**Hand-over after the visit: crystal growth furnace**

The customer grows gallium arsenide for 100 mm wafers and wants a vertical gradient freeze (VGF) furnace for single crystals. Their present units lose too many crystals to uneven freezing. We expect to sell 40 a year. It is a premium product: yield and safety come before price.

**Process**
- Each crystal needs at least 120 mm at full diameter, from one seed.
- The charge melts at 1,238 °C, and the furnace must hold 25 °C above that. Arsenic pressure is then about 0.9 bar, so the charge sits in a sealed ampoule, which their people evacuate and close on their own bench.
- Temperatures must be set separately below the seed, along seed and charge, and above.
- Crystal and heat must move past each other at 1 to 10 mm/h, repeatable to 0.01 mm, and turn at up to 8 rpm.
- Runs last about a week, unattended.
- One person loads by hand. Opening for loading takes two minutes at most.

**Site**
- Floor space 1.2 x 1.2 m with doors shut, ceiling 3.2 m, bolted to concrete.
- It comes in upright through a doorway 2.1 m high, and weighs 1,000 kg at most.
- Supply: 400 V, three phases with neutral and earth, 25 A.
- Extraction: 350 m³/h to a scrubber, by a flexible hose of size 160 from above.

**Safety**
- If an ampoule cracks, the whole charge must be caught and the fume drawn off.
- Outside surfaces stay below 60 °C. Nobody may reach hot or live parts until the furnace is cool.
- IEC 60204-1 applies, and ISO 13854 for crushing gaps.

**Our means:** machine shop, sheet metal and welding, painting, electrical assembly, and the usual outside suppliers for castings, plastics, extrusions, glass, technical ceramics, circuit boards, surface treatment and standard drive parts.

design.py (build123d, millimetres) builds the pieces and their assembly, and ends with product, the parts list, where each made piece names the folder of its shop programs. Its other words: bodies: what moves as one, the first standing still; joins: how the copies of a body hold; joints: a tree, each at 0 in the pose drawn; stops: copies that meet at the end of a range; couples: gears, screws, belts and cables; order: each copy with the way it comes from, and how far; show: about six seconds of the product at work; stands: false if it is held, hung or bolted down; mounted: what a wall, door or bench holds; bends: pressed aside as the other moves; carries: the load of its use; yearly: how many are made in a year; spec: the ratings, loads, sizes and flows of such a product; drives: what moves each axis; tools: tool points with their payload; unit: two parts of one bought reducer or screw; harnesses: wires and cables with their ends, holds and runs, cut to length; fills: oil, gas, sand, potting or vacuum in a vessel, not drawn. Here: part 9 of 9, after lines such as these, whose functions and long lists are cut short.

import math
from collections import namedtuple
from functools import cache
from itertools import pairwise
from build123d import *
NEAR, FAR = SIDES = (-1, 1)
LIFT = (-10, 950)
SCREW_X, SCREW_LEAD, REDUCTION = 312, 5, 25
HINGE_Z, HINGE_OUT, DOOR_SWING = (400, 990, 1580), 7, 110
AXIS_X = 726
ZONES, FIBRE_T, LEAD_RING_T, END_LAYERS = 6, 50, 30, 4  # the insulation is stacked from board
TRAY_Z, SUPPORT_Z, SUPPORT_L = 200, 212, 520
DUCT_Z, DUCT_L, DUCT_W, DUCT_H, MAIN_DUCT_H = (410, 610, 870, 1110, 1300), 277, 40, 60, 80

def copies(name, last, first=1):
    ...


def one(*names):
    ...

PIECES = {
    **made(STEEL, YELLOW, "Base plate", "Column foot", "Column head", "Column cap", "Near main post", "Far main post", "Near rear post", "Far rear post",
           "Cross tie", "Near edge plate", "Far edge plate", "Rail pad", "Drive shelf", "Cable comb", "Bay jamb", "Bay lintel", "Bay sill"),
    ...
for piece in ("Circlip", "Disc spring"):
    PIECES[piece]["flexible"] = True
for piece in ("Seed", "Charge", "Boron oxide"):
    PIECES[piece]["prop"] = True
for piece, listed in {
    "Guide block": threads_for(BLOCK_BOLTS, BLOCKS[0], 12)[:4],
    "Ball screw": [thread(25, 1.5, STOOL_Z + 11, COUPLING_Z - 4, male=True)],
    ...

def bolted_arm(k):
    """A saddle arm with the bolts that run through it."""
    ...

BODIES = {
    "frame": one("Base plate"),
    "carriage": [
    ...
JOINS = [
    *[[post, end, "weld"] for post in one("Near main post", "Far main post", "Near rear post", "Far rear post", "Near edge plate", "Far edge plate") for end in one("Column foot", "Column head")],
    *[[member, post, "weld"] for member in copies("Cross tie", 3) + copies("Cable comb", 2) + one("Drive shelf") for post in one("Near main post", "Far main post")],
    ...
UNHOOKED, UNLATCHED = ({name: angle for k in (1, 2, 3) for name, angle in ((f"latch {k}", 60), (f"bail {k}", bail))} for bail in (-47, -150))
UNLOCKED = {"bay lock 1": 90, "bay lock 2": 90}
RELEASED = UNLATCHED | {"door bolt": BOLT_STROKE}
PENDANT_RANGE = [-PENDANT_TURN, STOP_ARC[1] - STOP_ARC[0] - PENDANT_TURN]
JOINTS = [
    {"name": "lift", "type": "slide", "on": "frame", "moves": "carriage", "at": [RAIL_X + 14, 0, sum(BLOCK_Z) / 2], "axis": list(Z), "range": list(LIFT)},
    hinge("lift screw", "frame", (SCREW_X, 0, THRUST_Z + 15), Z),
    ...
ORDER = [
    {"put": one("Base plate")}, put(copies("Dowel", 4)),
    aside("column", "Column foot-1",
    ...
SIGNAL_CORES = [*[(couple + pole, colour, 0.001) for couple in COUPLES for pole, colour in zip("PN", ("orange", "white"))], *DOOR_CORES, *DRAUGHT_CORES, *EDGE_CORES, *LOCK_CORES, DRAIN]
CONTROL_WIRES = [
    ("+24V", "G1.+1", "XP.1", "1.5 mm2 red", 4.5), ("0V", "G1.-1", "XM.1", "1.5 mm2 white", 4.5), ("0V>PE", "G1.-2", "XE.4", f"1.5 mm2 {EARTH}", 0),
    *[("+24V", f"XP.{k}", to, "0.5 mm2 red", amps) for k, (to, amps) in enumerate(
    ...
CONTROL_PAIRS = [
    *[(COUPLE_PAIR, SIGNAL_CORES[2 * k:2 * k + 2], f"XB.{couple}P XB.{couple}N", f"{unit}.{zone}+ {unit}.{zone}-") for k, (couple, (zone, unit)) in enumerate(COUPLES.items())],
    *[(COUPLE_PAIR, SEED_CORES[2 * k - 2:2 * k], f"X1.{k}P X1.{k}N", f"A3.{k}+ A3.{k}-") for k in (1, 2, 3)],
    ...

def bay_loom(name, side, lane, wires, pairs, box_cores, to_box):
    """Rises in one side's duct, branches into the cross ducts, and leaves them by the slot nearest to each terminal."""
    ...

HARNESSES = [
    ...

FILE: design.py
    bay_loom("Control loom", NEAR, 44, CONTROL_WIRES, CONTROL_PAIRS, SIGNAL_CORES,
             [*[(x, DUCT_Z[3], out) for x, out in ((-102, 44), (-120, 44), (-152, 68), (-195, 68))], (-245, 1063, 66)]),
]

product = {
    "name": "VGF single crystal growth furnace",
    "yearly": 40,
    "pieces": PIECES,
    "bodies": BODIES,
    "joins": JOINS,
    "joints": JOINTS,
    "stops": [
        {"joint": "lift", "at": LIFT[0], "between": one("Saddle", "Lower stop")},
        {"joint": "lift", "at": LIFT[1], "between": one("Nut bracket", "Upper stop")},
        {"joint": "door", "at": 0, "between": one("Door", "Near side plate")},
        {"joint": "door", "at": DOOR_SWING, "between": one("Hinge door leaf", "Far side plate")},
        {"joint": "bay door", "at": 0, "between": one("Bay door", "Bay seal")},
        {"joint": "bay door", "at": DOOR_SWING, "between": ["Hinge door leaf-4", "Far rear post-1"]},
        *[{"joint": "pendant", "at": end, "between": one("Stop pin", "Wall bracket")} for end in PENDANT_RANGE],
    ],
    "couples": [
        {"follows": "lift screw", "drive": "lift", "ratio": -360 / SCREW_LEAD, "between": one("Ball screw", "Ball nut"), "unit": True},
        {"follows": "lift motor", "drive": "lift screw", "ratio": REDUCTION, "between": one("Reducer input", "Reducer output"), "unit": True},
        {"follows": "rotation motor", "drive": "rotation", "between": one("Motor pulley", "Spindle pulley"), "belt": "Toothed belt-1"},
    ],
    "bends": [[lip, piece] for k, lip in enumerate(copies("Slot lip", 4)) for piece in bolted_arm(k // 2)],
    "drives": [
        # The servo's peak gives 22 N m at the coupling; 3000 rpm give 10 mm/s
        {"joint": "lift", "by": one("Servo case", "Servo shaft"), "rated": 8500, "peak": 25000, "speed": 10, "brake": True},
        {"joint": "rotation", "by": one("Gear motor case", "Gear motor shaft"), "rated": 8.5, "peak": 8.5, "speed": 60, "brake": False},
        {"joint": "door bolt", "by": one("Door lock case", "Door lock bolt"), "rated": 5, "peak": 5, "speed": 100, "brake": False},
    ],
    "tools": [{"on": "Support tube-1", "at": [AXIS_X, 0, SUPPORT_Z + SUPPORT_L], "payload_kg": 14}],
    "carries": [{"on": ["Support tube-1"], "newtons": 140}],
    "fills": [{"in": "Ampoule-1", "of": "vacuum", "litres": 1.2}],
    "stands": False,
    "mounted": one("Base plate"),
    "harnesses": HARNESSES,
    "order": ORDER,
    "show": [
        {"move": {"lift": LIFT[1]}, "seconds": 2},
        {"move": {"rotation": 360, "pendant": -30}, "seconds": 1},
        {"move": {"lift": 0, "rotation": 720, "pendant": 0}, "seconds": 2},
        {"move": UNHOOKED, "seconds": 0.3},
        {"move": RELEASED | UNLOCKED, "seconds": 0.3},
        {"move": {"door": DOOR_SWING, "bay door": DOOR_SWING}, "seconds": 1.2},
    ],
    "spec": {
        "grams": 750000, "size": [1075, 990, 1875], "volts": 400, "watts": 13000, "range_c": [20, 1280], "rpm": 10, "wafer": 100,
        "vacuum": one("Ampoule", "Ampoule cap"), "mbar": 1e-6, "bar": 0.9, "wetted": one("Ampoule", "Ampoule cap", "Crucible"), "meets": ["GaAs melt", "As vapour", "B2O3"],
        "hot": {spiral: 1320 for spiral in copies("Heating spiral", ZONES)},
        "mates": [["Motor bracket-1", "NEMA 17 mount"], ["Motor stool-1", "PCD 100"], ["Column cap-1", "M16"]],
    },
}
